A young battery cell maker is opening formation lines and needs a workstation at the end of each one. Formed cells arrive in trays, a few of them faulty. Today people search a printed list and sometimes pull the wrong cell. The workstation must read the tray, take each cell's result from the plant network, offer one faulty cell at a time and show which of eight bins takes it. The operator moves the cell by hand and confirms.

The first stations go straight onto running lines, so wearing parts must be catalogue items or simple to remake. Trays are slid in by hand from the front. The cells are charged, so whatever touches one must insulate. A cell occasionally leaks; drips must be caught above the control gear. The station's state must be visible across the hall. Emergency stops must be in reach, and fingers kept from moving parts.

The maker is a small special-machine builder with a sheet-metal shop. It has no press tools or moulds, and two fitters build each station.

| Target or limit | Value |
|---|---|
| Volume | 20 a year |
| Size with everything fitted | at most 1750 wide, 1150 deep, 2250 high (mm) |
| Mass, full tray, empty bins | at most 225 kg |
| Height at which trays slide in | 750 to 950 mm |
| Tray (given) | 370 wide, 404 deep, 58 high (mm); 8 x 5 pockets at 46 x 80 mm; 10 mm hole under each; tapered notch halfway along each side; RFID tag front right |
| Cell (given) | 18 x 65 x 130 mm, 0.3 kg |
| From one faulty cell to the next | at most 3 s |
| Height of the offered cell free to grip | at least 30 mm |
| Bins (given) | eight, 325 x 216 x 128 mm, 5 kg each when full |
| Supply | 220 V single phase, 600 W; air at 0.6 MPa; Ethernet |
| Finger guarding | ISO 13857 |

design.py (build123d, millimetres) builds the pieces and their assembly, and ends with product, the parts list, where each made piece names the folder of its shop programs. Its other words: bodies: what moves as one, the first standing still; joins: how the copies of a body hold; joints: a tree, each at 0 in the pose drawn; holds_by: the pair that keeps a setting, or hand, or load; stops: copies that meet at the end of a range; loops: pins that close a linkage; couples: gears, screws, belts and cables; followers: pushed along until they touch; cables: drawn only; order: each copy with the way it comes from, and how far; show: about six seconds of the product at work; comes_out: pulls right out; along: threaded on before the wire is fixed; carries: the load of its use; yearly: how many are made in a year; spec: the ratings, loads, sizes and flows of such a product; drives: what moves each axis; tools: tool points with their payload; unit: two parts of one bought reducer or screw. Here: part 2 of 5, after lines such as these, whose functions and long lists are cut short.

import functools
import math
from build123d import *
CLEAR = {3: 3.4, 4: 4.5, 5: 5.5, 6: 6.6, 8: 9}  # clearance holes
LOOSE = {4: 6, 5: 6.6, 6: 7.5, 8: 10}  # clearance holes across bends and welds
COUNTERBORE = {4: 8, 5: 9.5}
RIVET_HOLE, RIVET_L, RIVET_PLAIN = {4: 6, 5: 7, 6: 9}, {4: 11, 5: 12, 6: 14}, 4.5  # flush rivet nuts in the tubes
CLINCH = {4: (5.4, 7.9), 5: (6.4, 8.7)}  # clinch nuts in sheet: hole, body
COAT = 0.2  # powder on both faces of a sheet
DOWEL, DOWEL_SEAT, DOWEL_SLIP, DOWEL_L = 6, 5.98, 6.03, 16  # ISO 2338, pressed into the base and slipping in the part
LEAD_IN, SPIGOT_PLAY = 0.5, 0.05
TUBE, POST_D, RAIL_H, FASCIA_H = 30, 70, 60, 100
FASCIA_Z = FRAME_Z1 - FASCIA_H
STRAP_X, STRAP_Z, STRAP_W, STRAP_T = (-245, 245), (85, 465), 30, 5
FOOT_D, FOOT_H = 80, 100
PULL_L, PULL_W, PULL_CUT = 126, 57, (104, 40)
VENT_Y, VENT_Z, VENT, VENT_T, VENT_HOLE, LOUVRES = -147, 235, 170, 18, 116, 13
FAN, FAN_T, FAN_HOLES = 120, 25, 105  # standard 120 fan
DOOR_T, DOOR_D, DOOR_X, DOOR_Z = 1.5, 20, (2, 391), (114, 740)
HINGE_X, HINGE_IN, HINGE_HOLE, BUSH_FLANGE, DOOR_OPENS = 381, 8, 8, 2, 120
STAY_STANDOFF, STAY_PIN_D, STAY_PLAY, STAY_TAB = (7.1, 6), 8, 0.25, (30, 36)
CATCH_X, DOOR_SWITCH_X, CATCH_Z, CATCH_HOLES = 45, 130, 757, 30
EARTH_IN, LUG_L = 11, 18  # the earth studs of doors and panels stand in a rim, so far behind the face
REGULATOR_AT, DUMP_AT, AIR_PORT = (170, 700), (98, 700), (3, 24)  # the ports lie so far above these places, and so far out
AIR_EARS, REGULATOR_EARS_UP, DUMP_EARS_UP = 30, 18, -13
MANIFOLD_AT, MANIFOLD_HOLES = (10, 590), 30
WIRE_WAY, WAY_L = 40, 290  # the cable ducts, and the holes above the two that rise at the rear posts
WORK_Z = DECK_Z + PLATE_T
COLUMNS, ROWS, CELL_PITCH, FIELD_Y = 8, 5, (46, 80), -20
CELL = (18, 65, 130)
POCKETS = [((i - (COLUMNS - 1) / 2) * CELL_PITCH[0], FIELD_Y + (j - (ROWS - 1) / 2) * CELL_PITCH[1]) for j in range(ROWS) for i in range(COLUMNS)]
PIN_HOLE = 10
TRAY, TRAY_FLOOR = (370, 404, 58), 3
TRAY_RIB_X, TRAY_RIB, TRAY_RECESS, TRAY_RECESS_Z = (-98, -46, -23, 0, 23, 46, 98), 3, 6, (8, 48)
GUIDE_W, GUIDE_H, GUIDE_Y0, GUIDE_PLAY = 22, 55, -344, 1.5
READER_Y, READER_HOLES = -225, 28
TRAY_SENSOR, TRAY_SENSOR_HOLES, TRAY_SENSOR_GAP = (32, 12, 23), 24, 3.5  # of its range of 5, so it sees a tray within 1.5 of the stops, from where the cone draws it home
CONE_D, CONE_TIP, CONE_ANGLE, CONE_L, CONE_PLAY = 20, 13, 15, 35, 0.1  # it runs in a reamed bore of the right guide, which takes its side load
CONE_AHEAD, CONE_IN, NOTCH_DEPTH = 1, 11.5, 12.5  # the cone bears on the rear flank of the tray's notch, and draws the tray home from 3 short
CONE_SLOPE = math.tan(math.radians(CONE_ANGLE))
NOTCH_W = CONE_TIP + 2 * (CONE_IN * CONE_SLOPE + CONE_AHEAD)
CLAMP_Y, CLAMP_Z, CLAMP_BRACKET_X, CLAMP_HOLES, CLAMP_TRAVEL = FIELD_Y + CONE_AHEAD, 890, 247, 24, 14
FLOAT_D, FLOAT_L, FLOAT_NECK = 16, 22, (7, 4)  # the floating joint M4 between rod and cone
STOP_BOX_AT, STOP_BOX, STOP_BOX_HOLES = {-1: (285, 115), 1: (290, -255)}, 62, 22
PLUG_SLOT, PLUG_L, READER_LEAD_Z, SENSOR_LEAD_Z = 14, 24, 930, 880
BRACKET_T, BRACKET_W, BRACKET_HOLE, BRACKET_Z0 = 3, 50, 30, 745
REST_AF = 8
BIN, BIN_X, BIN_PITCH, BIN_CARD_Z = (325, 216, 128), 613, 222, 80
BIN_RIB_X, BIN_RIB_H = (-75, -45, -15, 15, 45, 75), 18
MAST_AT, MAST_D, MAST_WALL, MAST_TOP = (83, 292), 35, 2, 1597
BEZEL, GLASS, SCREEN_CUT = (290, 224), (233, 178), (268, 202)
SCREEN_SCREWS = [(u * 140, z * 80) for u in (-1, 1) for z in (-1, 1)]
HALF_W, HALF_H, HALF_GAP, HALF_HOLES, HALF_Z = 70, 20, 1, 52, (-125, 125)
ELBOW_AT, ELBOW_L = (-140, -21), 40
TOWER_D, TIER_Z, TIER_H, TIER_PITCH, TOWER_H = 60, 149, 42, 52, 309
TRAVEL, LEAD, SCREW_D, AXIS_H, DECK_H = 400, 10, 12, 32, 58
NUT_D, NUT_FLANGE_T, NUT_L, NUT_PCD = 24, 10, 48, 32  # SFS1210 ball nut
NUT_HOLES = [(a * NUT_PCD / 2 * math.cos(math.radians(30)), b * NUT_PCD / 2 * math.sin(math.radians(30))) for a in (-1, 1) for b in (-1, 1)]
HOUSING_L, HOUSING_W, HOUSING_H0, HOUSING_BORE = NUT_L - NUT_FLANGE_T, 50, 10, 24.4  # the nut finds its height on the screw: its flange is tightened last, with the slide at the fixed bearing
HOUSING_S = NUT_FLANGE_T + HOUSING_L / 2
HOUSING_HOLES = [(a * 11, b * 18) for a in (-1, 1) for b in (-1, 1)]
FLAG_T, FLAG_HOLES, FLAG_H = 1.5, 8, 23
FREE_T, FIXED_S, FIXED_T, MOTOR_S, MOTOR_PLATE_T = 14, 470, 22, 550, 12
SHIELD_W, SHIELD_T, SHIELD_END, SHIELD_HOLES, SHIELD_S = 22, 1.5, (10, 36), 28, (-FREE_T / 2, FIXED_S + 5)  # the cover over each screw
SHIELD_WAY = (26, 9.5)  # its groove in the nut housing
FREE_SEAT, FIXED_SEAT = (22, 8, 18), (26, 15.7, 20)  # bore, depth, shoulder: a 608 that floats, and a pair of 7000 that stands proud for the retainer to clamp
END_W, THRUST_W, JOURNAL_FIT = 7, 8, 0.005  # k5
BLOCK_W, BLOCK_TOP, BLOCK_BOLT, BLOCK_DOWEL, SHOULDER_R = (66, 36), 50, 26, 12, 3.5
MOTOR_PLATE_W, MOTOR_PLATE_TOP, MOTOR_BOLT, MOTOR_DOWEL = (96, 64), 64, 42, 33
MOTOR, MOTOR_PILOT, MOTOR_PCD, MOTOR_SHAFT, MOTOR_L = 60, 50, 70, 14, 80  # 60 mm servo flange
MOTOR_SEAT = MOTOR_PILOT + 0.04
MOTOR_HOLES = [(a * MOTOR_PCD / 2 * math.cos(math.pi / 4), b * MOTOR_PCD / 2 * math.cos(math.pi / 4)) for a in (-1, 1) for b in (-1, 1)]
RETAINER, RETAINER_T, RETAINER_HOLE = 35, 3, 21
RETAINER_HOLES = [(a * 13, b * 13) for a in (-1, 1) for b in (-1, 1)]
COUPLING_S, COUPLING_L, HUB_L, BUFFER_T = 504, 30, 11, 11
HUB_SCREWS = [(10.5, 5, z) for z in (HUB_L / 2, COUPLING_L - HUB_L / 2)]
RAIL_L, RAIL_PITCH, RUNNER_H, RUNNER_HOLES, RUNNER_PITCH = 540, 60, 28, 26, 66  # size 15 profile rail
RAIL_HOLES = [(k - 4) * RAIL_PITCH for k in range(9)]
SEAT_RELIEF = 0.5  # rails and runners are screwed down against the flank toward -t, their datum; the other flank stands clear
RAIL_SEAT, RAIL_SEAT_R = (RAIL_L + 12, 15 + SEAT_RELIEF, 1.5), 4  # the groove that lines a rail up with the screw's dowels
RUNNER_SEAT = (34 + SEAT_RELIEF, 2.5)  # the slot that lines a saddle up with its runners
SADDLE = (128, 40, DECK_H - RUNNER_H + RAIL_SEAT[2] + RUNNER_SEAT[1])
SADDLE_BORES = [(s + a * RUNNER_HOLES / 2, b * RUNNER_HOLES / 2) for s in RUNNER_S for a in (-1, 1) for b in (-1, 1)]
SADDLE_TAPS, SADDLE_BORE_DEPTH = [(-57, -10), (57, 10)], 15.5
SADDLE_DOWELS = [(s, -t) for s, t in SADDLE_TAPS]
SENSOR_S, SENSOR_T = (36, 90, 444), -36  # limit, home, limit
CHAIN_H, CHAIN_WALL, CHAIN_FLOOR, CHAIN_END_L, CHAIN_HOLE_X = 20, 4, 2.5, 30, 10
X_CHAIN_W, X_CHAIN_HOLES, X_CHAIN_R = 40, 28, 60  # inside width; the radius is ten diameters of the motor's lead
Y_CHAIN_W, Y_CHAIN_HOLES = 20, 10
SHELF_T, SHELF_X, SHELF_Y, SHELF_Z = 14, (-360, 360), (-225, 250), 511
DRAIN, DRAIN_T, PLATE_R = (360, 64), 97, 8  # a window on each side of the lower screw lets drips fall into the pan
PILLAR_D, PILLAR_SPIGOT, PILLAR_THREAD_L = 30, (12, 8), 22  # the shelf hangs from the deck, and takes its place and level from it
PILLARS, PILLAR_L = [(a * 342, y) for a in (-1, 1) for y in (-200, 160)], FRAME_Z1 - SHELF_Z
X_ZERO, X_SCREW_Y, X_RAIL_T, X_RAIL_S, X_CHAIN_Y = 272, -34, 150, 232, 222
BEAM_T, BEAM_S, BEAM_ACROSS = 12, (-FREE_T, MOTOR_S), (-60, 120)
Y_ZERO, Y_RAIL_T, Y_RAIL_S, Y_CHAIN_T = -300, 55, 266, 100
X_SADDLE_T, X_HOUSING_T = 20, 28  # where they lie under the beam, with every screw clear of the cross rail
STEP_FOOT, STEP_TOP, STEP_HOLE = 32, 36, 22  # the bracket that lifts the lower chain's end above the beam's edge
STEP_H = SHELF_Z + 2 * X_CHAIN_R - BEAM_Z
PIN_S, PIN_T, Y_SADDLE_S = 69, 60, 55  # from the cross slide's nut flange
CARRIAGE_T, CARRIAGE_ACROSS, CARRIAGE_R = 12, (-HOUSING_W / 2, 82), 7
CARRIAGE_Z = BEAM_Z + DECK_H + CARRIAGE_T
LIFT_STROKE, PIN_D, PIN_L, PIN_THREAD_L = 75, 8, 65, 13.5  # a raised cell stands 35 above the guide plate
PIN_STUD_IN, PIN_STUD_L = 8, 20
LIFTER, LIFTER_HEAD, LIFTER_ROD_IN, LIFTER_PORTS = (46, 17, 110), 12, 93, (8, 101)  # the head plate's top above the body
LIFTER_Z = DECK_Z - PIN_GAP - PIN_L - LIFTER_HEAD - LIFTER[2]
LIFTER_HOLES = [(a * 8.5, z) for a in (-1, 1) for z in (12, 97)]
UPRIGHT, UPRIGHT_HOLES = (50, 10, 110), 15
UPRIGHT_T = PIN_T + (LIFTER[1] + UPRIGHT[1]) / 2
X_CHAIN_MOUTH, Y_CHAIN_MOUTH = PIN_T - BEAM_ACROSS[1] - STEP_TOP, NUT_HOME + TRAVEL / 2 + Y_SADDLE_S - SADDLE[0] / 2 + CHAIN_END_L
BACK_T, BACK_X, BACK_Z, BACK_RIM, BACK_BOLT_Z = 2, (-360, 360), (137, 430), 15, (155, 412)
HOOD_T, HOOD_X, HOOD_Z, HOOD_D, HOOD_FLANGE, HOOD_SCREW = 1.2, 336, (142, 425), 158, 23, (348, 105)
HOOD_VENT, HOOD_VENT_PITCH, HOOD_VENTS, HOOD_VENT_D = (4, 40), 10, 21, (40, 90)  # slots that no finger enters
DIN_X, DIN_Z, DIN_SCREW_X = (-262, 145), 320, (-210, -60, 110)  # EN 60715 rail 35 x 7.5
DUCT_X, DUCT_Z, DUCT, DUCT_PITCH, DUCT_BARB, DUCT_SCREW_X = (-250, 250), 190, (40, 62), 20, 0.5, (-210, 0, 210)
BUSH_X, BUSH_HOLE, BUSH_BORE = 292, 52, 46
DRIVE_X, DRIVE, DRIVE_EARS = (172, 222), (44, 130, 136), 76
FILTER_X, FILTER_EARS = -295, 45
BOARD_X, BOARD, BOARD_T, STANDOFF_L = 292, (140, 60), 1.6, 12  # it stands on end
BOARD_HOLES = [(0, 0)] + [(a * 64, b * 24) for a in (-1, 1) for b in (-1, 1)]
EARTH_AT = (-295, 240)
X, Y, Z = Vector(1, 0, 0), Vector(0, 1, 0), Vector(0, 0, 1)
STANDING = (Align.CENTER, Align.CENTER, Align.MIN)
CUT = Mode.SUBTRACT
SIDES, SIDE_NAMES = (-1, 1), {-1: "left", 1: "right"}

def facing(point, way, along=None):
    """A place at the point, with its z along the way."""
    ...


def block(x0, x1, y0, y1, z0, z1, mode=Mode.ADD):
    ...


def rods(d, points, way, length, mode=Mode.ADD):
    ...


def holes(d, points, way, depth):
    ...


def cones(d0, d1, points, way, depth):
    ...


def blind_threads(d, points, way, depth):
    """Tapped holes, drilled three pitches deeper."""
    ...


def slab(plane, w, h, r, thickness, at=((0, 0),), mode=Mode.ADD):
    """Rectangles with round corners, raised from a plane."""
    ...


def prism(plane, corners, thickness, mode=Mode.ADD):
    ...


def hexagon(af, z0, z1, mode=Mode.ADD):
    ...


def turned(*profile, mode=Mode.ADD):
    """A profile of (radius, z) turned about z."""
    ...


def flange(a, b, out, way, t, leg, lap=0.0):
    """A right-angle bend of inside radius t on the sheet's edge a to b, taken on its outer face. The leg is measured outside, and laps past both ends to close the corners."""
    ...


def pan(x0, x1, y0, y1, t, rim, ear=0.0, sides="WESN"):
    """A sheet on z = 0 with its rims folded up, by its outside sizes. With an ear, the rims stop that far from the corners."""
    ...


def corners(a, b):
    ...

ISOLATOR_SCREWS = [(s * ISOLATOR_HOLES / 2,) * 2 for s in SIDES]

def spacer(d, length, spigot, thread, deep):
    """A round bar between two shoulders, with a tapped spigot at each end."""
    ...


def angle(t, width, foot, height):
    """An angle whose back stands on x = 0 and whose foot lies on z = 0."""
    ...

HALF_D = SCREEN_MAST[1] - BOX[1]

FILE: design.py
def clamp_half(hole):
    slab(Plane.XY.offset(-HALF_H / 2), HALF_W, HALF_D - HALF_GAP, 2, HALF_H, [(0, (HALF_D + HALF_GAP) / 2)])
    holes(MAST_D, [(0, 0, -HALF_H / 2)], Z, HALF_H)
    holes(hole, [(s * HALF_HOLES / 2, 0) for s in SIDES], Y, HALF_D)


def make_mast_clamp():
    with BuildPart() as half:
        clamp_half(6)
    return half.part


def make_mast_clamp_cap():
    with BuildPart() as half:
        clamp_half(CLEAR[6])
    return half.part


# ---------------------------------------------------------------- slides: x along the screw, z up from the base

BLOCK_PLACES = [(-FREE_T / 2, BLOCK_BOLT, BLOCK_DOWEL), (FIXED_S + FIXED_T / 2, BLOCK_BOLT, BLOCK_DOWEL), (MOTOR_S - MOTOR_PLATE_T / 2, MOTOR_BOLT, MOTOR_DOWEL)]
BLOCK_BOLTS = [(s, side * bolt) for s, bolt, _ in BLOCK_PLACES for side in SIDES]
BLOCK_DOWELS = [(s, side * dowel) for s, _, dowel in BLOCK_PLACES for side in SIDES]
SENSOR_HOLE = 12  # behind the sensing spot
DOWEL_OUT = 6


def drive_holes(thickness):
    """The holes that a base needs for bearing blocks, motor plate and sensors."""
    holes(5, BLOCK_BOLTS, -Z, thickness)
    holes(DOWEL_SEAT, BLOCK_DOWELS, -Z, thickness)
    holes(3, [(s + SENSOR_HOLE, SENSOR_T) for s in SENSOR_S], -Z, thickness)


def groove_middles(places):
    return [(s, t + SEAT_RELIEF / 2) for s, t in places]


def rail_seats(places, thickness):
    """The grooves for rails at these places, and their tapped holes."""
    slab(Plane.XY.offset(-RAIL_SEAT[2]), *RAIL_SEAT[:2], RAIL_SEAT_R, RAIL_SEAT[2], groove_middles(places), CUT)
    holes(4, [(s + d, t) for s, t in places for d in RAIL_HOLES], -Z, thickness)


def make_pillar():
    with BuildPart() as pillar:
        spacer(PILLAR_D, PILLAR_L, PILLAR_SPIGOT, 6, PILLAR_THREAD_L)
    return pillar.part


def on_shelf(x, y):
    """A place in the cabinet, as s and t of the lower slide."""
    return X_ZERO - x, X_SCREW_Y - y


X_RAILS, Y_RAILS = [(X_RAIL_S, side * X_RAIL_T) for side in SIDES], [(Y_RAIL_S, Y_RAIL_T)]
DRAINS = [(X_ZERO, side * DRAIN_T) for side in SIDES]


def make_slide_shelf():
    with BuildPart() as shelf:
        slab(Plane.XY.offset(-SHELF_T), SHELF_X[1] - SHELF_X[0], SHELF_Y[1] - SHELF_Y[0], PLATE_R, SHELF_T, [on_shelf(sum(SHELF_X) / 2, sum(SHELF_Y) / 2)])
        slab(Plane.XY.offset(-SHELF_T), *DRAIN, PLATE_R, SHELF_T, DRAINS, CUT)
        drive_holes(SHELF_T)
        rail_seats(X_RAILS, SHELF_T)
        holes(4, [on_shelf(X_CHAIN_MOUTH + CHAIN_HOLE_X, X_CHAIN_Y + side * X_CHAIN_HOLES / 2) for side in SIDES], -Z, SHELF_T)
        holes(PILLAR_SPIGOT[0], [on_shelf(*p) for p in PILLARS], -Z, SHELF_T)
    return shelf.part


def under_beam(side, points):
    """Places on the front or the rear saddle, as s and t of the beam."""
    return [(X_SCREW_Y - Y_ZERO + side * X_RAIL_T - t, X_SADDLE_T + s) for s, t in points]


BEAM_SCREWS = under_beam(-1, SADDLE_TAPS) + under_beam(1, SADDLE_TAPS) + [(X_SCREW_Y - Y_ZERO + s, X_HOUSING_T + t) for t, s in HOUSING_HOLES]
BEAM_DOWELS = under_beam(1, SADDLE_DOWELS)  # they square the beam to the rear rail; the front saddle and the nut follow it
STEP_SCREWS = [(X_CHAIN_Y - Y_ZERO + side * X_CHAIN_HOLES / 2, BEAM_ACROSS[1] - STEP_HOLE) for side in SIDES]
SUNK = 5.5  # counterbore depth for M5


def make_cross_beam():
    with BuildPart() as beam:
        slab(Plane.XY.offset(-BEAM_T), BEAM_S[1] - BEAM_S[0], BEAM_ACROSS[1] - BEAM_ACROSS[0], 4, BEAM_T, [(sum(BEAM_S) / 2, sum(BEAM_ACROSS) / 2)])
        drive_holes(BEAM_T)
        rail_seats(Y_RAILS, BEAM_T)
        holes(4, [(Y_CHAIN_MOUTH - CHAIN_HOLE_X, Y_CHAIN_T + side * Y_CHAIN_HOLES / 2) for side in SIDES] + STEP_SCREWS, -Z, BEAM_T)
        holes(DOWEL_SEAT, BEAM_DOWELS, -Z, BEAM_T)
        holes(CLEAR[5], BEAM_SCREWS, -Z, BEAM_T)
        holes(COUNTERBORE[5], BEAM_SCREWS, -Z, SUNK)
    return beam.part


STEP_NUTS = [(CHAIN_HOLE_X - STEP_TOP, side * X_CHAIN_HOLES / 2) for side in SIDES]


def make_chain_bracket():
    """Its riser's back on x = 0, its foot toward +x and its shelf toward -x."""
    t, half = BRACKET_T, X_CHAIN_W / 2 + CHAIN_WALL
    with BuildPart() as step:
        angle(t, 2 * half, STEP_FOOT, STEP_H - 2 * t)
        flange((t, -half, STEP_H - 2 * t), (t, half, STEP_H - 2 * t), Z, -X, t, STEP_TOP + t)
        holes(CLEAR[4], [(STEP_HOLE, side * X_CHAIN_HOLES / 2) for side in SIDES], Z, t)
        holes(CLINCH[4][0], [(x, y, STEP_H) for x, y in STEP_NUTS], -Z, t)
    return step.part


def dowel_holes(points, way):
    holes(DOWEL_SLIP, points, way, DOWEL_OUT + 2)
    holes(5.8, points, way, DOWEL_OUT + 3)


def make_saddle():
    length, _, high = SADDLE
    with BuildPart() as saddle:
        slab(Plane.XY, *SADDLE[:2], 2, high)
        block(-length / 2, length / 2, (SEAT_RELIEF - RUNNER_SEAT[0]) / 2, (SEAT_RELIEF + RUNNER_SEAT[0]) / 2, 0, RUNNER_SEAT[1], CUT)
        holes(CLEAR[4], SADDLE_BORES, Z, high)
        holes(COUNTERBORE[4], [(s, t, high) for s, t in SADDLE_BORES], -Z, SADDLE_BORE_DEPTH)
        blind_threads(5, [(s, t, high) for s, t in SADDLE_TAPS], -Z, 12)
        dowel_holes([(s, t, high) for s, t in SADDLE_DOWELS], -Z)
    return saddle.part


def seat(d, x, way, depth):
    """A bore on the screw's axis, with its lead-in."""
    holes(d, [(x, 0, AXIS_H)], way, depth)
    cones(d + 2 * LEAD_IN, d, [(x, 0, AXIS_H)], way, LEAD_IN)


def pedestal(widths, top, thickness, bolt, dowel):
    """A block on two shoulders, about x = 0."""
    wide, narrow = widths[0] / 2, widths[1] / 2
    with BuildSketch(Plane.YZ.offset(-thickness / 2)) as outline:
        Polygon((-wide, 0), (wide, 0), (wide, AXIS_H), (narrow, AXIS_H), (narrow, top), (-narrow, top), (-narrow, AXIS_H), (-wide, AXIS_H), align=None)
        fillet(outline.vertices().filter_by(lambda v: abs(v.Y - AXIS_H) < 0.1 and abs(v.X) < wide - 1), SHOULDER_R)
    extrude(outline.sketch, thickness, dir=X)
    holes(CLEAR[5], [(0, s * bolt) for s in SIDES], Z, AXIS_H)
    dowel_holes([(0, s * dowel) for s in SIDES], Z)


def shield_taps(k):
    blind_threads(3, [(SHIELD_S[k] - BLOCK_PLACES[k][0], s * SHIELD_HOLES / 2, BLOCK_TOP) for s in SIDES], -Z, 6.5)


def make_free_block():
    with BuildPart() as support:
        pedestal(BLOCK_W, BLOCK_TOP, FREE_T, BLOCK_BOLT, BLOCK_DOWEL)
        seat(FREE_SEAT[0], -FREE_T / 2, X, FREE_SEAT[1])
        holes(FREE_SEAT[2], [(-FREE_T / 2, 0, AXIS_H)], X, FREE_T)
        shield_taps(0)
    return support.part


def make_fixed_block():
    with BuildPart() as support:
        pedestal(BLOCK_W, BLOCK_TOP, FIXED_T, BLOCK_BOLT, BLOCK_DOWEL)
        seat(FIXED_SEAT[0], FIXED_T / 2, -X, FIXED_SEAT[1])
        holes(FIXED_SEAT[2], [(-FIXED_T / 2, 0, AXIS_H)], X, FIXED_T)
        blind_threads(3, [(FIXED_T / 2, t, AXIS_H + h) for t, h in RETAINER_HOLES], -X, 9)
        shield_taps(1)
    return support.part


def make_motor_plate():
    with BuildPart() as plate:
        pedestal(MOTOR_PLATE_W, MOTOR_PLATE_TOP, MOTOR_PLATE_T, MOTOR_BOLT, MOTOR_DOWEL)
        seat(MOTOR_SEAT, MOTOR_PLATE_T / 2, -X, MOTOR_PLATE_T)
        holes(5, [(-MOTOR_PLATE_T / 2, t, AXIS_H + h) for t, h in MOTOR_HOLES], X, MOTOR_PLATE_T)
    return plate.part


def make_retainer():
    with BuildPart() as retainer:
        slab(Plane.XY, RETAINER, RETAINER, 3, RETAINER_T)
        holes(RETAINER_HOLE, [(0, 0)], Z, RETAINER_T)
        holes(CLEAR[3], RETAINER_HOLES, Z, RETAINER_T)
    return retainer.part


SHIELD_SCREWS = [(s, side * SHIELD_HOLES / 2) for s in SHIELD_S for side in SIDES]


def make_screw_cover():
    """A strip from block to block, which keeps drips and grit off the screw."""
    with BuildPart() as strip:
        block(*SHIELD_S, -SHIELD_W / 2, SHIELD_W / 2, 0, SHIELD_T)
        slab(Plane.XY, *SHIELD_END, 2, SHIELD_T, [(s, 0) for s in SHIELD_S])
        holes(CLEAR[3], SHIELD_SCREWS, Z, SHIELD_T)
    return strip.part


def make_nut_housing():
    with BuildPart() as housing:
        block(-HOUSING_L / 2, HOUSING_L / 2, -HOUSING_W / 2, HOUSING_W / 2, HOUSING_H0, DECK_H)
        block(-HOUSING_L / 2, HOUSING_L / 2, -SHIELD_WAY[0] / 2, SHIELD_WAY[0] / 2, DECK_H - SHIELD_WAY[1], DECK_H, CUT)
        seat(HOUSING_BORE, -HOUSING_L / 2, X, HOUSING_L)
        blind_threads(4, [(-HOUSING_L / 2, t, AXIS_H + h) for t, h in NUT_HOLES], X, 12)
        blind_threads(5, [(s, t, DECK_H) for s, t in HOUSING_HOLES], -Z, 11)
        blind_threads(3, [(s * FLAG_HOLES / 2 + 7, -HOUSING_W / 2, FLAG_H) for s in SIDES], Y, 6)
    return housing.part


def make_sensor_flag():
    with BuildPart() as flag:
        angle(FLAG_T, 30, 18, FLAG_H - HOUSING_H0 + 6)
        holes(CLEAR[3], [(0, s * FLAG_HOLES / 2 + 7, FLAG_H - HOUSING_H0) for s in SIDES], X, FLAG_T)
    return flag.part


CARRIAGE_S = (Y_SADDLE_S - SADDLE[0] / 2, Y_SADDLE_S + SADDLE[0] / 2)
CARRIAGE_SCREWS = [(HOUSING_S + s, t) for s, t in HOUSING_HOLES] + [(Y_SADDLE_S + s, Y_RAIL_T + t) for s, t in SADDLE_TAPS]
UPRIGHT_SCREWS = [(PIN_S + s * UPRIGHT_HOLES, UPRIGHT_T) for s in SIDES]
EAR_S, EAR_T = CARRIAGE_S[0] + CHAIN_END_L, Y_CHAIN_T + Y_CHAIN_W / 2 + CHAIN_WALL  # carries the chain's end
CARRIAGE_OUTLINE = [(CARRIAGE_S[0], CARRIAGE_ACROSS[0]), (CARRIAGE_S[1], CARRIAGE_ACROSS[0]), (CARRIAGE_S[1], CARRIAGE_ACROSS[1]), (EAR_S, CARRIAGE_ACROSS[1]), (EAR_S, EAR_T), (CARRIAGE_S[0], EAR_T)]


def make_carriage():
    with BuildPart() as carriage:
        with BuildSketch():
            Polygon(*CARRIAGE_OUTLINE, align=None)
            fillet(vertices(), CARRIAGE_R)
        extrude(amount=CARRIAGE_T)
        holes(CLEAR[5], CARRIAGE_SCREWS + UPRIGHT_SCREWS, Z, CARRIAGE_T)
        holes(COUNTERBORE[5], UPRIGHT_SCREWS, Z, SUNK)
        holes(4, [(EAR_S - CHAIN_HOLE_X, Y_CHAIN_T + side * Y_CHAIN_HOLES / 2) for side in SIDES], Z, CARRIAGE_T)
    return carriage.part


def make_lifter_upright():
    with BuildPart() as upright:
        Box(*UPRIGHT, align=STANDING)
        blind_threads(5, [(s * UPRIGHT_HOLES, 0) for s in SIDES], Z, 14)
        holes(4, [(s, -UPRIGHT[1] / 2, LIFTER_Z - CARRIAGE_Z + z) for s, z in LIFTER_HOLES], Y, UPRIGHT[1])
    return upright.part


def make_lift_pin():
    r = PIN_D / 2
    with BuildPart() as pin:
        turned((0, 0), (r, 0), (r, PIN_L - 1), (r - 1, PIN_L), (0, PIN_L))
        blind_threads(4, [(0, 0)], Z, PIN_THREAD_L)
    return pin.part


# ---------------------------------------------------------------- backplate: face on z = 0, y up

HOOD_MIDDLE, HOOD_HIGH = sum(HOOD_Z) / 2, (HOOD_Z[1] - HOOD_Z[0]) / 2
BACK_SCREWS = {"rail": [(x, DIN_Z) for x in DIN_SCREW_X], "duct": [(x, DUCT_Z) for x in DUCT_SCREW_X],
               "drives": [(x, DIN_Z + s * DRIVE_EARS) for x in DRIVE_X for s in SIDES], "filter": [(FILTER_X, DIN_Z + s * FILTER_EARS) for s in SIDES],
               "cover": [(x, HOOD_MIDDLE + z) for x, z in corners(*HOOD_SCREW)]}
BACK_NUTS = [p for some in BACK_SCREWS.values() for p in some]
STANDOFFS = [(BOARD_X - y, DIN_Z + x) for x, y in BOARD_HOLES]


def make_backplate():
    with BuildPart() as plate:
        block(*BACK_X, BACK_Z[0] + 2 * BACK_T, BACK_Z[1] - 2 * BACK_T, -BACK_T, 0)
        for z, out in zip(BACK_Z, (-Y, Y)):
            flange(Vector(BACK_X[0], z, -BACK_T) - out * 2 * BACK_T, Vector(BACK_X[1], z, -BACK_T) - out * 2 * BACK_T, out, Z, BACK_T, BACK_RIM)
        holes(LOOSE[5], [(x, z) for x in STRAP_X for z in BACK_BOLT_Z], -Z, BACK_T)
        holes(CLINCH[4][0], BACK_NUTS, -Z, BACK_T)
        holes(BUSH_HOLE, [(s * BUSH_X, DUCT_Z) for s in SIDES], -Z, BACK_T)
        holes(5, [EARTH_AT], -Z, BACK_T)  # for a clinch stud
        holes(4.2, STANDOFFS, -Z, BACK_T)  # for self-clinching standoffs M3
    return plate.part


def make_control_cover():
    """Its face on z = 0. It shuts the mains in with the backplate, and takes a key to undo."""
    t, end = HOOD_T, HOOD_D - 2 * HOOD_T
    with BuildPart() as hood:
        pan(-HOOD_X, HOOD_X, -HOOD_HIGH, HOOD_HIGH, t, end)
        for s in SIDES:
            flange((s * (HOOD_X - t), 4 * t - HOOD_HIGH, end), (s * (HOOD_X - t), HOOD_HIGH - 4 * t, end), Z, X * s, t, HOOD_FLANGE)
        slab(Plane.YZ.offset(-HOOD_X), *HOOD_VENT, 1, 2 * HOOD_X, [((k - (HOOD_VENTS - 1) / 2) * HOOD_VENT_PITCH, z) for k in range(HOOD_VENTS) for z in HOOD_VENT_D], CUT)
        holes(LOOSE[4], [(x, y, HOOD_D) for x, y in corners(*HOOD_SCREW)], -Z, t)
    return hood.part


def make_distribution_board():
    with BuildPart() as board:
        Box(*BOARD, BOARD_T, align=STANDING)
        holes(3.2, BOARD_HOLES, Z, BOARD_T)
    return board.part


# ---------------------------------------------------------------- standard fasteners

CAP_HEADS = {3: (5.5, 2.5), 4: (7, 3), 5: (8.5, 4), 6: (10, 5), 8: (13, 6)}  # head, key
BUTTON_HEADS = {4: (7.6, 2.2, 2.5), 5: (9.5, 2.75, 3), 6: (10.5, 3.3, 4)}  # head, height, key


def shank(d, length):
    c = min(0.12 * d, 0.6)
    return [(0, -length), (d / 2 - c, -length), (d / 2, c - length)]


@functools.cache
def make_cap_screw(d, length):
    head, key = CAP_HEADS[d]
    with BuildPart() as screw:
        turned(*shank(d, length), (d / 2, 0), (head / 2, 0), (head / 2, 0.9 * d), (head / 2 - 0.09 * d, d), (0, d))
        hexagon(key, 0.45 * d, d, CUT)
    return screw.part


@functools.cache
def make_button_screw(d, length):
    head, high, key = BUTTON_HEADS[d]
    with BuildPart() as screw:
        with BuildSketch(Plane.XZ):
            with BuildLine():
                Polyline((0.62 * key, high), (0, high), *shank(d, length), (d / 2, 0), (head / 2, 0), (head / 2, 0.15 * high))
                RadiusArc((head / 2, 0.15 * high), (0.62 * key, high), -0.6 * head)
            make_face()
        revolve(axis=Axis.Z)
        hexagon(key, 0.4 * high, high, CUT)
    return screw.part


def make_countersunk_screw():
    with BuildPart() as screw:
        turned(*shank(5, 20), (2.5, -3.1), (5.6, 0), (0, 0))
        hexagon(3, -2.2, 0, CUT)
    return screw.part


def make_nut(d, af, high):
    with BuildPart() as nut:
        hexagon(af, 0, high)
        turned((d / 2, 0), (af / 2, 0), (0.58 * af, 0.06 * af), (0.58 * af, high - 0.06 * af), (af / 2, high), (d / 2, high), mode=Mode.INTERSECT)
    return nut.part


def make_clinch_nut(d):
    neck, body = (size / 2 for size in CLINCH[d])
    with BuildPart() as nut:
        turned((d / 2, -0.9), (neck, -0.9), (neck, 0), (body, 0), (body, 2), (d / 2, 2))
    return nut.part


def make_rivet_nut(d):  # its thin head, its ribs and the bulge that setting raises are left off
    r, length = RIVET_HOLE[d] / 2, RIVET_L[d]
    with BuildPart() as nut:
        turned((d / 2, 0), (r, 0), (r, 0.5 - length), (r - 0.5, -length), (d / 2, -length))
    return nut.part


def make_pin_stud():
    with BuildPart() as stud:
        turned(*shank(4, PIN_STUD_L), (2, 0), (0, 0))
        hexagon(2, -2.5, 0, CUT)
    return stud.part


def make_ring(bore, outside, high):
    with BuildPart() as ring:
        turned((bore / 2, 0), (outside / 2, 0), (outside / 2, high), (bore / 2, high))
    return ring.part


def make_dowel():
    r, c = DOWEL / 2, 0.6
    with BuildPart() as dowel:
        turned((0, 0), (r - c, 0), (r, c), (r, DOWEL_L - c), (r - c, DOWEL_L), (0, DOWEL_L))
    return dowel.part


def make_stud():
    with BuildPart() as stud:
        turned((0, 0), (2.5, 0), (2.5, 11.4), (1.9, 12), (0, 12))
    return stud.part


def make_toothed_washer():
    with BuildPart() as washer:
        rods(10, [(0, 0)], Z, 0.6)
        holes(5.3, [(0, 0)], Z, 0.6)
        with PolarLocations(5, 10):
            Box(2, 0.8, 0.6, align=STANDING, mode=CUT)
    return washer.part


def make_e_clip():
    with BuildPart() as clip:
        turned((3, 0), (6, 0), (6, 0.7), (3, 0.7))
        block(0, 6, -2.6, 2.6, 0, 0.7, CUT)
    return clip.part


def make_hinge_screw():
    with BuildPart() as screw:
        turned(*shank(5, 10), (2.5, 0), (3, 0), (3, 6), (4.9, 6), (4.9, 10), (4.4, 10.5), (0, 10.5))
        hexagon(3, 8, 10.5, CUT)
    return screw.part


def make_hinge_bush():
    r, bore, grip = HINGE_HOLE / 2, 3.05, DOOR_T + 0.3
    with BuildPart() as bush:
        turned((bore, -BUSH_FLANGE), (6, -BUSH_FLANGE), (6, 0), (r, 0), (r, grip - 0.3), (r - 0.3, grip), (bore, grip))
    return bush.part


def make_stay_pin():
    r = STAY_PIN_D / 2
    with BuildPart() as screw:
        turned(*shank(6, 11), (3, 0), (r, 0), (r, 10), (6.5, 10), (6.5, 15), (6, 15.5), (0, 15.5))
        hexagon(4, 12, 15.5, CUT)
    return screw.part


def make_knob(d, length, neck, across, high):
    """A round knob on a stud."""
    r = across / 2
    with BuildPart() as knob:
        turned(*shank(d, length), (d / 2, 0), (0.3 * across, 0), (0.3 * across, neck + 1), (0, neck + 1))
        rods(across, [(0, 0, neck)], Z, high)
        fillet(knob.edges().filter_by(GeomType.CIRCLE).filter_by(lambda e: abs(e.radius - r) < 0.01), min(0.19 * across, 0.4 * high))
    return knob.part


def make_wing_knob():
    with BuildPart() as knob:
        turned(*shank(5, 8), (2.5, 0), (5, 0), (5, 22), (0, 22))
        with Locations((0, 0, 33)):
            Sphere(11)
        turned((0, 18), (5, 18), (10, 28.5), (0, 28.5))
    return knob.part


def make_wing_rest():
    with BuildPart() as rest:
        turned(*shank(5, 10), (2.5, 0), (0, 0))
        hexagon(REST_AF, 0, 20)
    return rest.part


# ---------------------------------------------------------------- bought fittings

def make_foot():
    r = FOOT_D / 2
    with BuildPart() as foot:
        turned((0, 0), (r - 2, 0), (r - 2, 3), (r, 3), (r, 7), (r - 4, 10), (13, 17), (8, 17), (8, FOOT_H - 1), (7, FOOT_H), (0, FOOT_H))
        hexagon(19, 17, 26)
    return foot.part


def make_pull(sheet):
    """A snap-in pocket pull: its rim lies on z = 0, its cup and barbs reach through the sheet."""
    length, width = PULL_CUT[0] - 0.5, PULL_CUT[1] - 0.5
    with BuildPart() as pull:
        slab(Plane.XY, PULL_L, PULL_W, 3, 2.5)
        chamfer(pull.edges().group_by(Axis.Z)[-1], 1)
        slab(Plane.XY.offset(-16), length, width, 3, 16)
        slab(Plane.XY.offset(-14.5), length - 3, width - 3, 2, 14.5, mode=CUT)
        slab(Plane.XY, 92, 30, 3, 2.5, mode=CUT)
        for s in SIDES:
            prism(Plane.YZ.offset(-10), [(s * width / 2, -sheet - COAT), (s * (width / 2 + 0.9), -sheet - COAT), (s * width / 2, -sheet - 6)], 20)
    return pull.part


def make_grommet(hole, bore, sheet):
    """A snap-in bush: its rim lies on z = 0, and four barbs reach through the sheet."""
    r, grip = hole / 2 - 0.15, sheet + COAT
    with BuildPart() as grommet:
        turned((bore / 2, 1.5), (r + 1.5, 1.5), (r + 1.5, 0), (r, 0), (r, -grip), (r + 0.6, -grip), (r - 0.3, -7), (r - 1.2, -7), (r - 1.2, 0), (bore / 2, 0))
        for a, b in ((r + 1, 0.6), (0.6, r + 1)):  # slits between the barbs
            block(-a, a, -b, b, -7, 0, CUT)
    return grommet.part


def make_cable_duct():  # drawn with its lid on
    with BuildPart() as duct:
        slab(Plane.XY.offset(-WAY_L / 2), WIRE_WAY, WIRE_WAY, 1, WAY_L)
        slab(Plane.XY.offset(-WAY_L / 2), WIRE_WAY - 3, WIRE_WAY - 3, 0.5, WAY_L, mode=CUT)
    return duct.part


def make_tie_mount():
    with BuildPart() as mount:
        slab(Plane.XY, 20, 20, 2, 1.5)
        block(-5, 5, -5, 5, 1.5, 4)
        block(-5, 5, -2.2, 2.2, 1.5, 2.8, CUT)
    return mount.part


def make_grille():
    pitch = (VENT - 22) / LOUVRES
    with BuildPart() as grille:
        slab(Plane.XY, VENT, VENT, 5, VENT_T)
        chamfer(grille.edges().group_by(Axis.Z)[-1], 2)
        block(8 - VENT / 2, VENT / 2 - 8, 11 - VENT / 2, VENT / 2 - 11, 8, VENT_T, CUT)
        holes(VENT_HOLE, [(0, 0)], Z, 8)
        for k in range(LOUVRES):
            y = 11 - VENT / 2 + k * pitch
            prism(Plane.YZ.offset(8 - VENT / 2), [(y + 3.5, VENT_T), (y + 6, VENT_T), (y + pitch + 1, 10), (y + pitch - 1.5, 10)], VENT - 16)
        holes(4, corners(FAN_HOLES / 2, FAN_HOLES / 2), Z, 8)
    return grille.part


def make_fan():
    with BuildPart() as fan:
        slab(Plane.XY, FAN, FAN, 6, FAN_T)
        holes(VENT_HOLE, [(0, 0)], Z, FAN_T)
        rods(42, [(0, 0, 2)], Z, FAN_T - 2)
        for d in (58, 74, 90, 106):  # finger guard
            turned((d / 2 - 1, FAN_T - 2), (d / 2 + 1, FAN_T - 2), (d / 2 + 1, FAN_T), (d / 2 - 1, FAN_T))
        block(-FAN / 2, FAN / 2, -2, 2, FAN_T - 3, FAN_T)
        block(-2, 2, -FAN / 2, FAN / 2, FAN_T - 3, FAN_T)
        with Locations(*[Rot(0, 0, k * 360 / 7) * Pos(36, 0, 11) * Rot(35, 0, 0) for k in range(7)]):
            Box(38, 22, 1.5)
        holes(CLEAR[4], corners(FAN_HOLES / 2, FAN_HOLES / 2), Z, FAN_T)
    return fan.part


def make_door_fitting(width):
    """A magnetic catch or door switch: its ears lie behind the fascia, its nose reaches under it to the door's skin."""
    low = FASCIA_Z - CATCH_Z
    with BuildPart() as fitting:
        block(-22, 22, low - 18, 7, 0, 3)
        block(-width / 2, width / 2, low - 18, low - 7, DOOR_T - TUBE, 12)
        holes(CLEAR[4], [(s * CATCH_HOLES / 2, 0) for s in SIDES], Z, 3)
    return fitting.part


def make_bin():
    length, width, high = BIN
    plan = lambda a, b: [(a, b - 18), (a - 11, b - 18), (a - 11, b), (11 - a, b), (11 - a, b - 18), (-a, b - 18)]
    with BuildPart() as box:
        for wall, z0, z1, mode in ((0, 8, high - 4, Mode.ADD), (2.2, 10.2, high, CUT)):
            if wall:
                slab(Plane.XY.offset(high - 4), length, width, 12, 4)
                for x, y in corners(120, 93):  # corner columns, which carry a stacked bin
                    slab(Plane.XY, 30, 22, 4, high - 4, [(x, y)])
                for s in SIDES:  # skids
                    block(s * 118, s * 140, -68, 68, 0, 8)
            with BuildSketch(Plane.XY.offset(z0)) as low:
                Polygon(*plan(143 - wall, 87 - wall), *[(-x, -y) for x, y in plan(143 - wall, 87 - wall)], align=None)
                fillet(low.vertices(), 4)
            with BuildSketch(Plane.XY.offset(z1)) as top:
                Polygon(*plan(149 - wall, 93 - wall), *[(-x, -y) for x, y in plan(149 - wall, 93 - wall)], align=None)
                fillet(top.vertices(), 4)
            loft([low.sketch, top.sketch], ruled=True, mode=mode)
        for x in BIN_RIB_X:  # ribs under the rim
            for s in SIDES:
                prism(Plane.YZ.offset(x - 1), [(s * 91, high - 4 - BIN_RIB_H), (s * 93, high - 4 - BIN_RIB_H), (s * 102, high - 4), (s * 92, high - 4)], 2)
        block(-32, 32, -94, -89.5, BIN_CARD_Z - 19, BIN_CARD_Z + 17)  # the card's frame, open at the top
        block(-27, 27, -94, -92.5, BIN_CARD_Z - 14, BIN_CARD_Z + 17, CUT)
    return box.part


def make_card(length, high):
    with BuildPart() as card:
        Box(length, high, 0.6, align=STANDING)
    return card.part


def make_tray():
    pockets = [(x, y - FIELD_Y) for x, y in POCKETS]
    with BuildPart() as tray:
        slab(Plane.XY, *TRAY[:2], 4, TRAY[2])
        chamfer(tray.edges().group_by(Axis.Z)[0], 2)  # rides over the seam between apron and tray plate
        slab(Plane.XY.offset(TRAY_FLOOR), CELL[0] + 0.6, CELL[1] + 0.6, 3, TRAY[2], pockets, CUT)
        slab(Plane.XY.offset(TRAY_FLOOR), CELL_PITCH[0] - CELL[0] - 4, TRAY[1] - 2 * (TRAY_RECESS + TRAY_RIB), 2, TRAY[2], [(x + CELL_PITCH[0] / 2, 0) for x, _ in pockets[:COLUMNS - 1]], CUT)
        holes(PIN_HOLE, pockets, Z, TRAY_FLOOR)
        for a, b in zip(TRAY_RIB_X, TRAY_RIB_X[1:]):
            block(a + TRAY_RIB / 2, b - TRAY_RIB / 2, -TRAY[1] / 2, TRAY_RECESS - TRAY[1] / 2, *TRAY_RECESS_Z, CUT)
        for s in SIDES:  # locating notches
            mouth, root, narrow = s * TRAY[0] / 2, s * (TRAY[0] / 2 - NOTCH_DEPTH), NOTCH_W / 2 - NOTCH_DEPTH * CONE_SLOPE
            prism(Plane.XY, [(mouth, -NOTCH_W / 2), (mouth, NOTCH_W / 2), (root, narrow), (root, -narrow)], TRAY[2], CUT)
    return tray.part


def make_cell():
    with BuildPart() as cell:
        slab(Plane.XY, *CELL[:2], 3, CELL[2])
        rods(8, [(0, s * 20, CELL[2]) for s in SIDES], Z, 2)
    return cell.part


def make_lamp_body():
    with BuildPart() as lamp:
        turned((0, -35), (7, -35), (7, -14), (8, -14), (8, 0), (10.5, 0), (10.5, 4), (9, 7), (0, 7))
    return lamp.part


def make_lamp_lens():
    with BuildPart() as lens:
        rods(17, [(0, 0, 7)], Z, 15)
        fillet(lens.edges().sort_by(Axis.Z)[-1], 7)
    return lens.part

def make_button_body():
    with BuildPart() as button:
        turned((0, -42), (10, -42), (10, -14), (11, -14), (11, 0), (14, 0), (14, 7), (12.5, 9), (0, 9))
    return button.part


def make_button_cap(high):
    with BuildPart() as cap:
        rods(22, [(0, 0, 9)], Z, high)
        fillet(cap.edges().sort_by(Axis.Z)[-1], 2)
    return cap.part


def make_stop_box():
    with BuildPart() as box:
        slab(Plane.XY, STOP_BOX, STOP_BOX, 6, 32)
        fillet(box.edges().group_by(Axis.Z)[-1], 2)
        holes(48, [(0, 0, 18)], Z, 14)  # the guard round the head
        block(-15, 15, -STOP_BOX / 2, 0, 18, 32, CUT)
        holes(4, [(a, a) for a in (-STOP_BOX_HOLES, STOP_BOX_HOLES)], Z, 9)
    return box.part


def make_stop_head():
    with BuildPart() as head:
        rods(22, [(0, 0, 18)], Z, 9)
        rods(42, [(0, 0, 27)], Z, 13)
        fillet(head.edges().sort_by(Axis.Z)[-1], 7)
    return head.part


def make_tower_body():
    r, top = TOWER_D / 2, TOWER_H
    rings = [p for k in range(3) for z in [TIER_Z + k * TIER_PITCH] for p in ((r, z), (r - 4, z), (r - 4, z + TIER_H), (r, z + TIER_H))]
    with BuildPart() as tower:
        turned((6, -9), (10, -9), (10, 0), (14, 0), (15, 8), (r - 2, 22), (r - 2, TIER_Z - 22), (r, TIER_Z - 22), *rings, (r, top - 3), (r - 3, top), (0, top), (0, 10), (6, 10))
        holes(7, [(0, -r, 65)], Y, 4)  # buzzer
        slab(Plane.YZ.offset(-r), 5, 20, 2, 4, [(0, 66)], CUT)
    return tower.part


def make_screen_body():
    with BuildPart() as screen:
        slab(Plane.XY, *BEZEL, 4, 7)
        chamfer(screen.edges().group_by(Axis.Z)[-1], 1.5)
        block(-GLASS[0] / 2, GLASS[0] / 2, -GLASS[1] / 2, GLASS[1] / 2, 4, 7, CUT)
        slab(Plane.XY.offset(-45), SCREEN_CUT[0] - 2, SCREEN_CUT[1] - 2, 2, 45)
        holes(4, SCREEN_SCREWS, Z, 6)
    return screen.part


def make_screen_glass():
    with BuildPart() as glass:
        block(-GLASS[0] / 2, GLASS[0] / 2, -GLASS[1] / 2, GLASS[1] / 2, 4, 5.5)
    return glass.part


def make_conduit_fitting():
    with BuildPart() as fitting:
        turned((6, -7), (8, -7), (8, 0), (11, 0), (13.5, 3), (13.5, 22), (6, 22))
    return fitting.part


def make_conduit_elbow():
    """Its stem points down z, its mouth along -x."""
    with BuildPart() as elbow:
        turned((0, -13), (10, -13), (10, 0), (15, 0), (15, HALF_D + 12), (12, HALF_D + 15), (0, HALF_D + 15))
        rods(28, [(0, 0, HALF_D)], -X, ELBOW_L)
        holes(16, [(0, 0, -13)], Z, HALF_D + 13 + 9)
        holes(18, [(0, 0, HALF_D)], -X, ELBOW_L)
    return elbow.part


def make_bulkhead(outside, high, mouth):
    """A socket for a hole of 20.5."""
    with BuildPart() as socket:
        turned((0, -26), (8, -26), (8, -14), (10, -14), (10, 0), (14, 0), (14, 3), (outside / 2, 3), (outside / 2, high), (mouth / 2, high), (mouth / 2, 4), (0, 4))
    return socket.part


def make_air_inlet():
    """An elbow for a hole of 20.5, with its mouth along x."""
    with BuildPart() as elbow:
        turned((0, -26), (8, -26), (8, -14), (10, -14), (10, 0), (14, 0), (14, 3), (8, 3), (8, AIR_PORT[1] + 8), (0, AIR_PORT[1] + 8))
        rods(14, [(0, 0, AIR_PORT[1])], X, 22)
    return elbow.part


def make_isolator():
    with BuildPart() as switch:
        block(-23, 23, -23, 23, -55, 0)
        rods(6, [(0, 0)], Z, 12)
        holes(4, ISOLATOR_SCREWS, -Z, 12)
    return switch.part


def make_isolator_handle():
    with BuildPart() as handle:
        slab(Plane.XY, 60, 60, 5, 4)
        rods(36, [(0, 0, 4)], Z, 10)
        slab(Plane.XY.offset(14), 10, 36, 4, 12)
        holes(6.1, [(0, 0)], Z, 12)
        holes(CLEAR[4], ISOLATOR_SCREWS, Z, 4)
    return handle.part


def make_reader():
    with BuildPart() as reader:
        slab(Plane.XY, 20, 40, 3, 23)
        block(-10, -9, -9, 9, 5, 18, CUT)  # sensing face
        rods(10, [(10, 0, READER_LEAD_Z - WORK_Z - GUIDE_H)], X, PLUG_L)  # M8 plug
        holes(CLEAR[3], [(0, s * READER_HOLES / 2) for s in SIDES], Z, 23)
    return reader.part


def make_tray_sensor():
    _, deep, high = TRAY_SENSOR
    with BuildPart() as sensor:
        slab(Plane.XY, *TRAY_SENSOR[:2], 2, high)
        holes(6, [(0, -deep / 2, SENSOR_LEAD_Z - WORK_Z)], Y, 1)  # lens
        rods(10, [(0, deep / 2, SENSOR_LEAD_Z - WORK_Z)], Y, PLUG_L)  # M8 plug
        holes(CLEAR[3], [(s * TRAY_SENSOR_HOLES / 2, 0) for s in SIDES], Z, high)
    return sensor.part


# ---------------------------------------------------------------- bought drive parts: z along the shaft, or x along the rail

FIXED_BEARING_S = FIXED_S + FIXED_T - FIXED_SEAT[1]
LOCK_S = FIXED_BEARING_S + 2 * THRUST_W


def make_ball_screw():
    r, free, fit = SCREW_D / 2, END_W - FREE_T, JOURNAL_FIT / 2
    with BuildPart() as screw:
        turned((0, -17), (3.5, -17), (4, -16.5), (4, -FREE_T - 0.75), (3, -FREE_T - 0.75), (3, -FREE_T), (4 + fit, -FREE_T), (4 + fit, free), (r, free),
               (r, FIXED_BEARING_S), (5 + fit, FIXED_BEARING_S), (5 + fit, LOCK_S - 2), (5, LOCK_S - 2), (5, COUPLING_S - 1), (4, COUPLING_S - 1), (4, COUPLING_S + 11.5), (3.5, COUPLING_S + 12), (0, COUPLING_S + 12))
    return screw.part


def make_ball_nut():
    with BuildPart() as nut:
        rods(40, [(0, 0)], Z, NUT_FLANGE_T)
        block(-20, 20, -15, 15, 0, NUT_FLANGE_T, Mode.INTERSECT)
        turned((0, 0), (NUT_D / 2, 0), (NUT_D / 2, NUT_L - 0.5), (NUT_D / 2 - 0.5, NUT_L), (0, NUT_L))
        holes(SCREW_D + 0.1, [(0, 0)], Z, NUT_L)
        holes(CLEAR[4], NUT_HOLES, Z, NUT_FLANGE_T)
    return nut.part


def make_lock_nut():
    with BuildPart() as nut:
        hexagon(16, 4, 9)
        rods(14.5, [(0, 0)], Z, 4)
        holes(10, [(0, 0)], Z, 9)
    return nut.part


def make_coupling():
    with BuildPart() as coupling:
        turned((4, 0), (14.5, 0), (14.5, 11), (11, 11), (11, 13), (14.5, 13), (14.5, 17), (11, 17), (11, 19), (14.5, 19), (14.5, COUPLING_L), (MOTOR_SHAFT / 2, COUPLING_L), (MOTOR_SHAFT / 2, 14), (4, 14))
        for z in (0, COUPLING_L - HUB_L):  # slit clamping hubs
            block(0, 15, -0.5, 0.5, z, z + HUB_L, CUT)
        holes(6, HUB_SCREWS, Y, 10)
        holes(CLEAR[3], HUB_SCREWS, -Y, 5)
        holes(3, HUB_SCREWS, -Y, 18)
    return coupling.part


def make_motor_stator():
    with BuildPart() as motor:
        slab(Plane.XY, MOTOR, MOTOR, 3, MOTOR_L - 20)
        holes(13, [(x * 1.05, y * 1.05, 7) for x, y in MOTOR_HOLES], Z, MOTOR_L)
        rods(48, [(0, 0, MOTOR_L - 20)], Z, 20)  # encoder
        rods(MOTOR_PILOT, [(0, 0)], -Z, 3)
        block(-10, 10, 20, MOTOR / 2 + 12, 26, 46)  # power socket
        block(-8, 8, 20, MOTOR / 2 + 6, MOTOR_L - 18, MOTOR_L - 2)  # encoder socket
        holes(CLEAR[5], MOTOR_HOLES, Z, 7)
        holes(MOTOR_SHAFT + 0.1, [(0, 0, -3)], Z, MOTOR_L - 10)
        holes(30.6, [(0, 0, 12)], Z, 36)
    return motor.part


def make_motor_rotor():
    r = MOTOR_SHAFT / 2
    with BuildPart() as rotor:
        turned((0, -30), (r - 0.5, -30), (r, -29.5), (r, 12.1), (15, 12.1), (15, 47.9), (r, 47.9), (r, MOTOR_L - 14), (0, MOTOR_L - 14))
    return rotor.part


def rail_section(play):
    half = [(7.5 + play, 0), (7.5 + play, 8 + play), (5.5 + play, 9.5), (5.5 + play, 11), (7.5 + play, 12.5 - play), (7.5 + play, 15 + play)]
    return half + [(-y, z) for y, z in half[::-1]]


def make_rail():
    with BuildPart() as rail:
        prism(Plane.YZ.offset(-RAIL_L / 2), rail_section(0), RAIL_L)
        holes(CLEAR[4], [(s, 0) for s in RAIL_HOLES], Z, 15)
        holes(7.5, [(s, 0, 15) for s in RAIL_HOLES], -Z, 5.3)
    return rail.part


def make_runner():
    with BuildPart() as runner:
        block(-19.7, 19.7, -17, 17, 4.3, RUNNER_H)
        block(-30.7, 30.7, -16.5, 16.5, 4.8, RUNNER_H - 1)  # end caps with wipers
        prism(Plane.YZ.offset(-31), rail_section(0.04), 62, CUT)
        holes(4, [(s, t, RUNNER_H) for s, t in corners(RUNNER_HOLES / 2, RUNNER_HOLES / 2)], -Z, 5.5)
    return runner.part


def make_proximity_switch():
    with BuildPart() as switch:
        block(-6, 21, -6, 6, 0, 4.5)
        block(-6, 7, -6, 6, 0, 8)
        holes(CLEAR[3], [(SENSOR_HOLE, 0)], Z, 4.5)
    return switch.part


def make_chain_end(width, pitch):
    """The chain leaves its face at x = 0; the leads lie between its cheeks, and are tied to its comb."""
    half, comb = width / 2, 10
    with BuildPart() as end:
        block(-CHAIN_END_L, 0, -half - CHAIN_WALL, half + CHAIN_WALL, 0, CHAIN_FLOOR)
        for s in SIDES:
            block(comb - CHAIN_END_L, 0, s * half, s * (half + CHAIN_WALL), 0, CHAIN_H)
        with Locations((-CHAIN_END_L, 0)), GridLocations(0, 7, 1, width // 7 + 1):
            Box(2 * comb - 2, 3, CHAIN_FLOOR, align=STANDING, mode=CUT)
        holes(CLEAR[4], [(-CHAIN_HOLE_X, s * pitch / 2) for s in SIDES], Z, CHAIN_FLOOR)
    return end.part


def make_lifter_body():
    with BuildPart() as body:
        slab(Plane.XY, *LIFTER[:2], 2, LIFTER[2])
        rods(9, [(-LIFTER[0] / 2, 0, z) for z in LIFTER_PORTS], -X, 10)  # flow controls
        for z in (10, 10 + LIFT_STROKE):  # reed switches
            block(LIFTER[0] / 2, LIFTER[0] / 2 + 4, -2, 2, z, z + 18)
        holes(6.06, [(x, 0, LIFTER[2]) for x in (-17, 0, 17)], -Z, LIFTER_ROD_IN)
        holes(CLEAR[4], [(s, -LIFTER[1] / 2, z) for s, z in LIFTER_HOLES], Y, LIFTER[1])
    return body.part


def make_lifter_rod():
    top = LIFTER[2] + LIFTER_HEAD
    with BuildPart() as rod:
        rods(6, [(x, 0, LIFTER[2] - LIFTER_ROD_IN) for x in (-17, 0, 17)], Z, LIFTER_ROD_IN + LIFTER_HEAD - 5)
        slab(Plane.XY.offset(top - 10), 44, 15, 2, 10)
        holes(4, [(0, 0, top)], -Z, PIN_STUD_IN + 1)
    return rod.part


CLAMP_W, CLAMP_L, CLAMP_ROD_IN, CLAMP_PORTS = 34, 50, 40, (8, 42)
CLAMP_BACK = CLAMP_BRACKET_X + BRACKET_T + CLAMP_L
CLAMP_TIP = CLAMP_BACK - TRAY[0] / 2 + CONE_IN - CLAMP_TRAVEL - CONE_L - FLOAT_L


def make_clamp_body():
    half = CLAMP_W / 2
    with BuildPart() as body:
        slab(Plane.XY, CLAMP_W, CLAMP_W, 3, CLAMP_L)
        rods(9, [(0, half, z) for z in CLAMP_PORTS], Y, 10)  # flow controls
        block(-half - 4, -half, -2, 2, 6, CLAMP_L - 6)  # reed switches
        holes(8.06, [(0, 0, CLAMP_L)], -Z, CLAMP_ROD_IN)
        holes(5, [(x, y, CLAMP_L) for x, y in corners(CLAMP_HOLES / 2, CLAMP_HOLES / 2)], -Z, 11)
    return body.part


def make_clamp_rod():
    with BuildPart() as rod:
        rods(8, [(0, 0, CLAMP_L - CLAMP_ROD_IN)], Z, CLAMP_TIP - CLAMP_L + CLAMP_ROD_IN)
        holes(4, [(0, 0, CLAMP_TIP)], -Z, PIN_STUD_IN + 1)
    return rod.part


def make_floating_joint():
    af, neck = FLOAT_NECK
    with BuildPart() as joint:
        turned(*shank(4, PIN_STUD_IN), (2, 0), (0, 0))
        hexagon(af, 0, FLOAT_L)
        rods(FLOAT_D, [(0, 0, neck)], Z, FLOAT_L - 2 * neck)
        holes(4, [(0, 0, FLOAT_L)], -Z, PIN_STUD_IN + 1)
    return joint.part


# ---------------------------------------------------------------- bought controls: back on z = 0, y up

def make_din_rail():
    half = [(13.5, 0), (13.5, 6.5), (17.5, 6.5), (17.5, 7.5), (12.5, 7.5), (12.5, 1)]
    with BuildPart() as rail:
        prism(Plane.YZ.offset(DIN_X[0]), half + [(-y, z) for y, z in half[::-1]], DIN_X[1] - DIN_X[0])
        holes(CLEAR[4], [(x, 0) for x in DIN_SCREW_X], Z, 1)
    return rail.part


def make_module(width, high, depth):
    """A device that clips on the rail, with a row of terminals above and below."""
    w, h = width / 2, high / 2
    with BuildPart() as module:
        block(-w, w, -h, h, 4, min(60, depth))
        block(-w, w, 14 - h, h - 14, 4, depth)
        block(-w, w, -17.5, 17.5, 6.5, 7.5, CUT)
        block(-w, w, -16.8, 16.8, 4, 6.5, CUT)
        if (ways := int(width // 9)) > 1:
            holes(5, [((k - (ways - 1) / 2) * 8.5, s * (h - 7), 57) for k in range(ways) for s in SIDES], Z, 3)
            block(3 - w, w - 3, -8, 8, depth - 1, depth, CUT)
    return module.part


def make_duct():
    (x0, x1), h, deep = DUCT_X, DUCT[0] / 2, DUCT[1]
    with BuildPart() as duct:
        block(x0, x1, -h, h, 0, deep)
        block(x0, x1, 1.5 - h, h - 1.5, 2, deep, CUT)
        for s in SIDES:  # grooves for the lid's barbs
            block(x0, x1, s * (h - DUCT_BARB), s * h, deep - 5, deep - 2, CUT)
        with Locations(*[(x, 0, 10) for x in range(x0 + DUCT_PITCH // 2, x1 - 5, DUCT_PITCH)]):
            Box(14, 2 * h, deep, align=STANDING, mode=CUT)
        holes(CLEAR[4], [(x, 0) for x in DUCT_SCREW_X], Z, 2)
    return duct.part


def make_duct_lid():
    h, deep = DUCT[0] / 2, DUCT[1]
    with BuildPart() as lid:
        block(*DUCT_X, -h - 1.5, h + 1.5, deep - 5, deep + 1.5)
        block(*DUCT_X, -h, h, deep - 5, deep, CUT)
        for s in SIDES:
            prism(Plane.YZ.offset(DUCT_X[0]), [(s * h, deep - 5), (s * h, deep - 2), (s * (h - DUCT_BARB), deep - 2)], DUCT_X[1] - DUCT_X[0])
    return lid.part


def make_servo_drive():
    w, deep, h = DRIVE[0] / 2, DRIVE[1], DRIVE[2] / 2
    with BuildPart() as drive:
        block(-w, w, -DRIVE_EARS - 6, DRIVE_EARS + 6, 0, 2)
        block(-w, w, -h, h, 0, deep)
        for z in range(66, deep - 8, 8):  # heat sink
            block(-w, 8 - w, -h, h, z, z + 5, CUT)
        for y in (-45, -5, 30):  # sockets
            block(-6, 10, y - 12, y + 12, deep, deep + 8)
        holes(CLEAR[4], [(0, s * DRIVE_EARS) for s in SIDES], Z, 2)
    return drive.part


def ears(pitch, y, high):
    block(-pitch - 5, pitch + 5, y - high / 2, y + high / 2, 0, 2)
    holes(CLEAR[4], [(s * pitch, y) for s in SIDES], Z, 2)


def make_earth_lug():
    with BuildPart() as lug:
        rods(10, [(0, 0)], Z, 1)
        block(0, 12, -2.5, 2.5, 0, 1)
        rods(5, [(8, 0, 2.5)], X, LUG_L - 8)
        holes(5.3, [(0, 0)], Z, 1)
    return lug.part


def make_line_filter():
    with BuildPart() as unit:
        ears(FILTER_EARS, 0, 30)
        slab(Plane.XY, 76, 50, 4, 46)
    return unit.part


def make_manifold():
    with BuildPart() as unit:
        block(-23, 23, -35, 46, 0, 36)
        for s in SIDES:  # one valve for each cylinder
            block(s * 3, s * 21, -38, 30, 36, 54)
        holes(4, [(s * MANIFOLD_HOLES / 2, 0) for s in SIDES], Z, 9)
    return unit.part


def make_dump_valve():
    with BuildPart() as unit:
        ears(AIR_EARS, DUMP_EARS_UP, 14)
        block(-20, 20, -20, 14, 0, 40)
        block(-18, 2, 14, 38, 6, 40)  # coil
        rods(14, [(11, 14, 22)], Y, 24)  # pressure switch, on the outlet's side of the seat
        rods(14, [(0, -20, 22)], -Y, 18)  # silencer
        rods(13, [(20, *AIR_PORT)], X, REGULATOR_AT[0] - DUMP_AT[0] - 40)  # nipple to the regulator
        rods(14, [(-20, *AIR_PORT)], -X, 20)  # push-in fitting
    return unit.part


def make_regulator():
    with BuildPart() as unit:
        ears(AIR_EARS, REGULATOR_EARS_UP, 14)
        block(-20, 20, -5, 25, 0, 44)
        rods(32, [(0, -5, 24)], -Y, 36)  # filter bowl
        rods(8, [(0, -41, 24)], -Y, 10)  # drain cock
        rods(24, [(0, 25, 24)], Y, 18)  # knob
        rods(28, [(0, 10, 44)], Z, 14)  # gauge
        rods(12, [(20, *AIR_PORT)], X, 28)  # plug for the works' air line
    return unit.part


# ---------------------------------------------------------------- where each copy stands, and when it goes in

places, order, joins = {}, [], []


def place(name, *locations):
    """Adds copies of a piece, and gives their names."""
    first = len(places.setdefault(name, []))
    places[name] += locations
    return [f"{name}-{first + k + 1}" for k in range(len(locations))]


def where(copy):
    name, _, number = copy.rpartition("-")
    return places[name][int(number) - 1]


def xyz(v):
    return [round(c, 3) + 0.0 for c in Vector(v)]


def spot(frame, *point):
    return (frame * Pos(*point)).position


def turn(frame, way):
    return spot(frame, *way) - frame.position


def put(copies, way=None, travel=60):
    return [{"put": copies, "from": xyz(way), "travel": travel} if way else {"put": copies}]


def put_along(copies, *moves):
    return [{"put": copies, "path": [xyz(move) for move in moves]}]


def along_axis(copies, travel=60, sign=1):
    """Steps for copies that go in along their own z, as screws do."""
    ways = {}
    for copy in copies:
        ways.setdefault(tuple(xyz(turn(where(copy), Z) * sign)), []).append(copy)
    return [step for way, some in ways.items() for step in put(some, way, travel)]


def group(name, steps, way, travel):
    return [{"group": name, "steps": steps}, *put([f"@{name}"], way, travel)]


def members(steps):
    return [c for step in steps for c in (members(step["steps"]) if "steps" in step else step["put"]) if not c.startswith("@")]


def screws(name, points, way=Z, frame=Location()):
    return place(name, *[frame * facing(p, way) for p in points])


def join(some, others, how):
    joins.extend([a, b, how] for a in some for b in others)


def pair(some, others, how):
    joins.extend([a, b, how] for a, b in zip(some, others))


def at_height(points, z):
    return [(p[0], p[1], z) for p in map(tuple, points)]


def rivet_nuts(d, hosts, points, way):
    """The steps that set a rivet nut at each point, in the tube of the same place in the list."""
    some = screws(f"Rivet nut M{d}", points, way)
    pair(some, hosts * len(some), "crimp")
    return along_axis(some, 30)


def clinch_nuts(d, sheet, points, way, frame=Location(), travel=20):
    some = screws(f"Clinch nut M{d}", points, way, frame)
    join(some, sheet, "press")  # clinched before the sheet is coated, with its thread masked
    return along_axis(some, travel)


lugs = {}
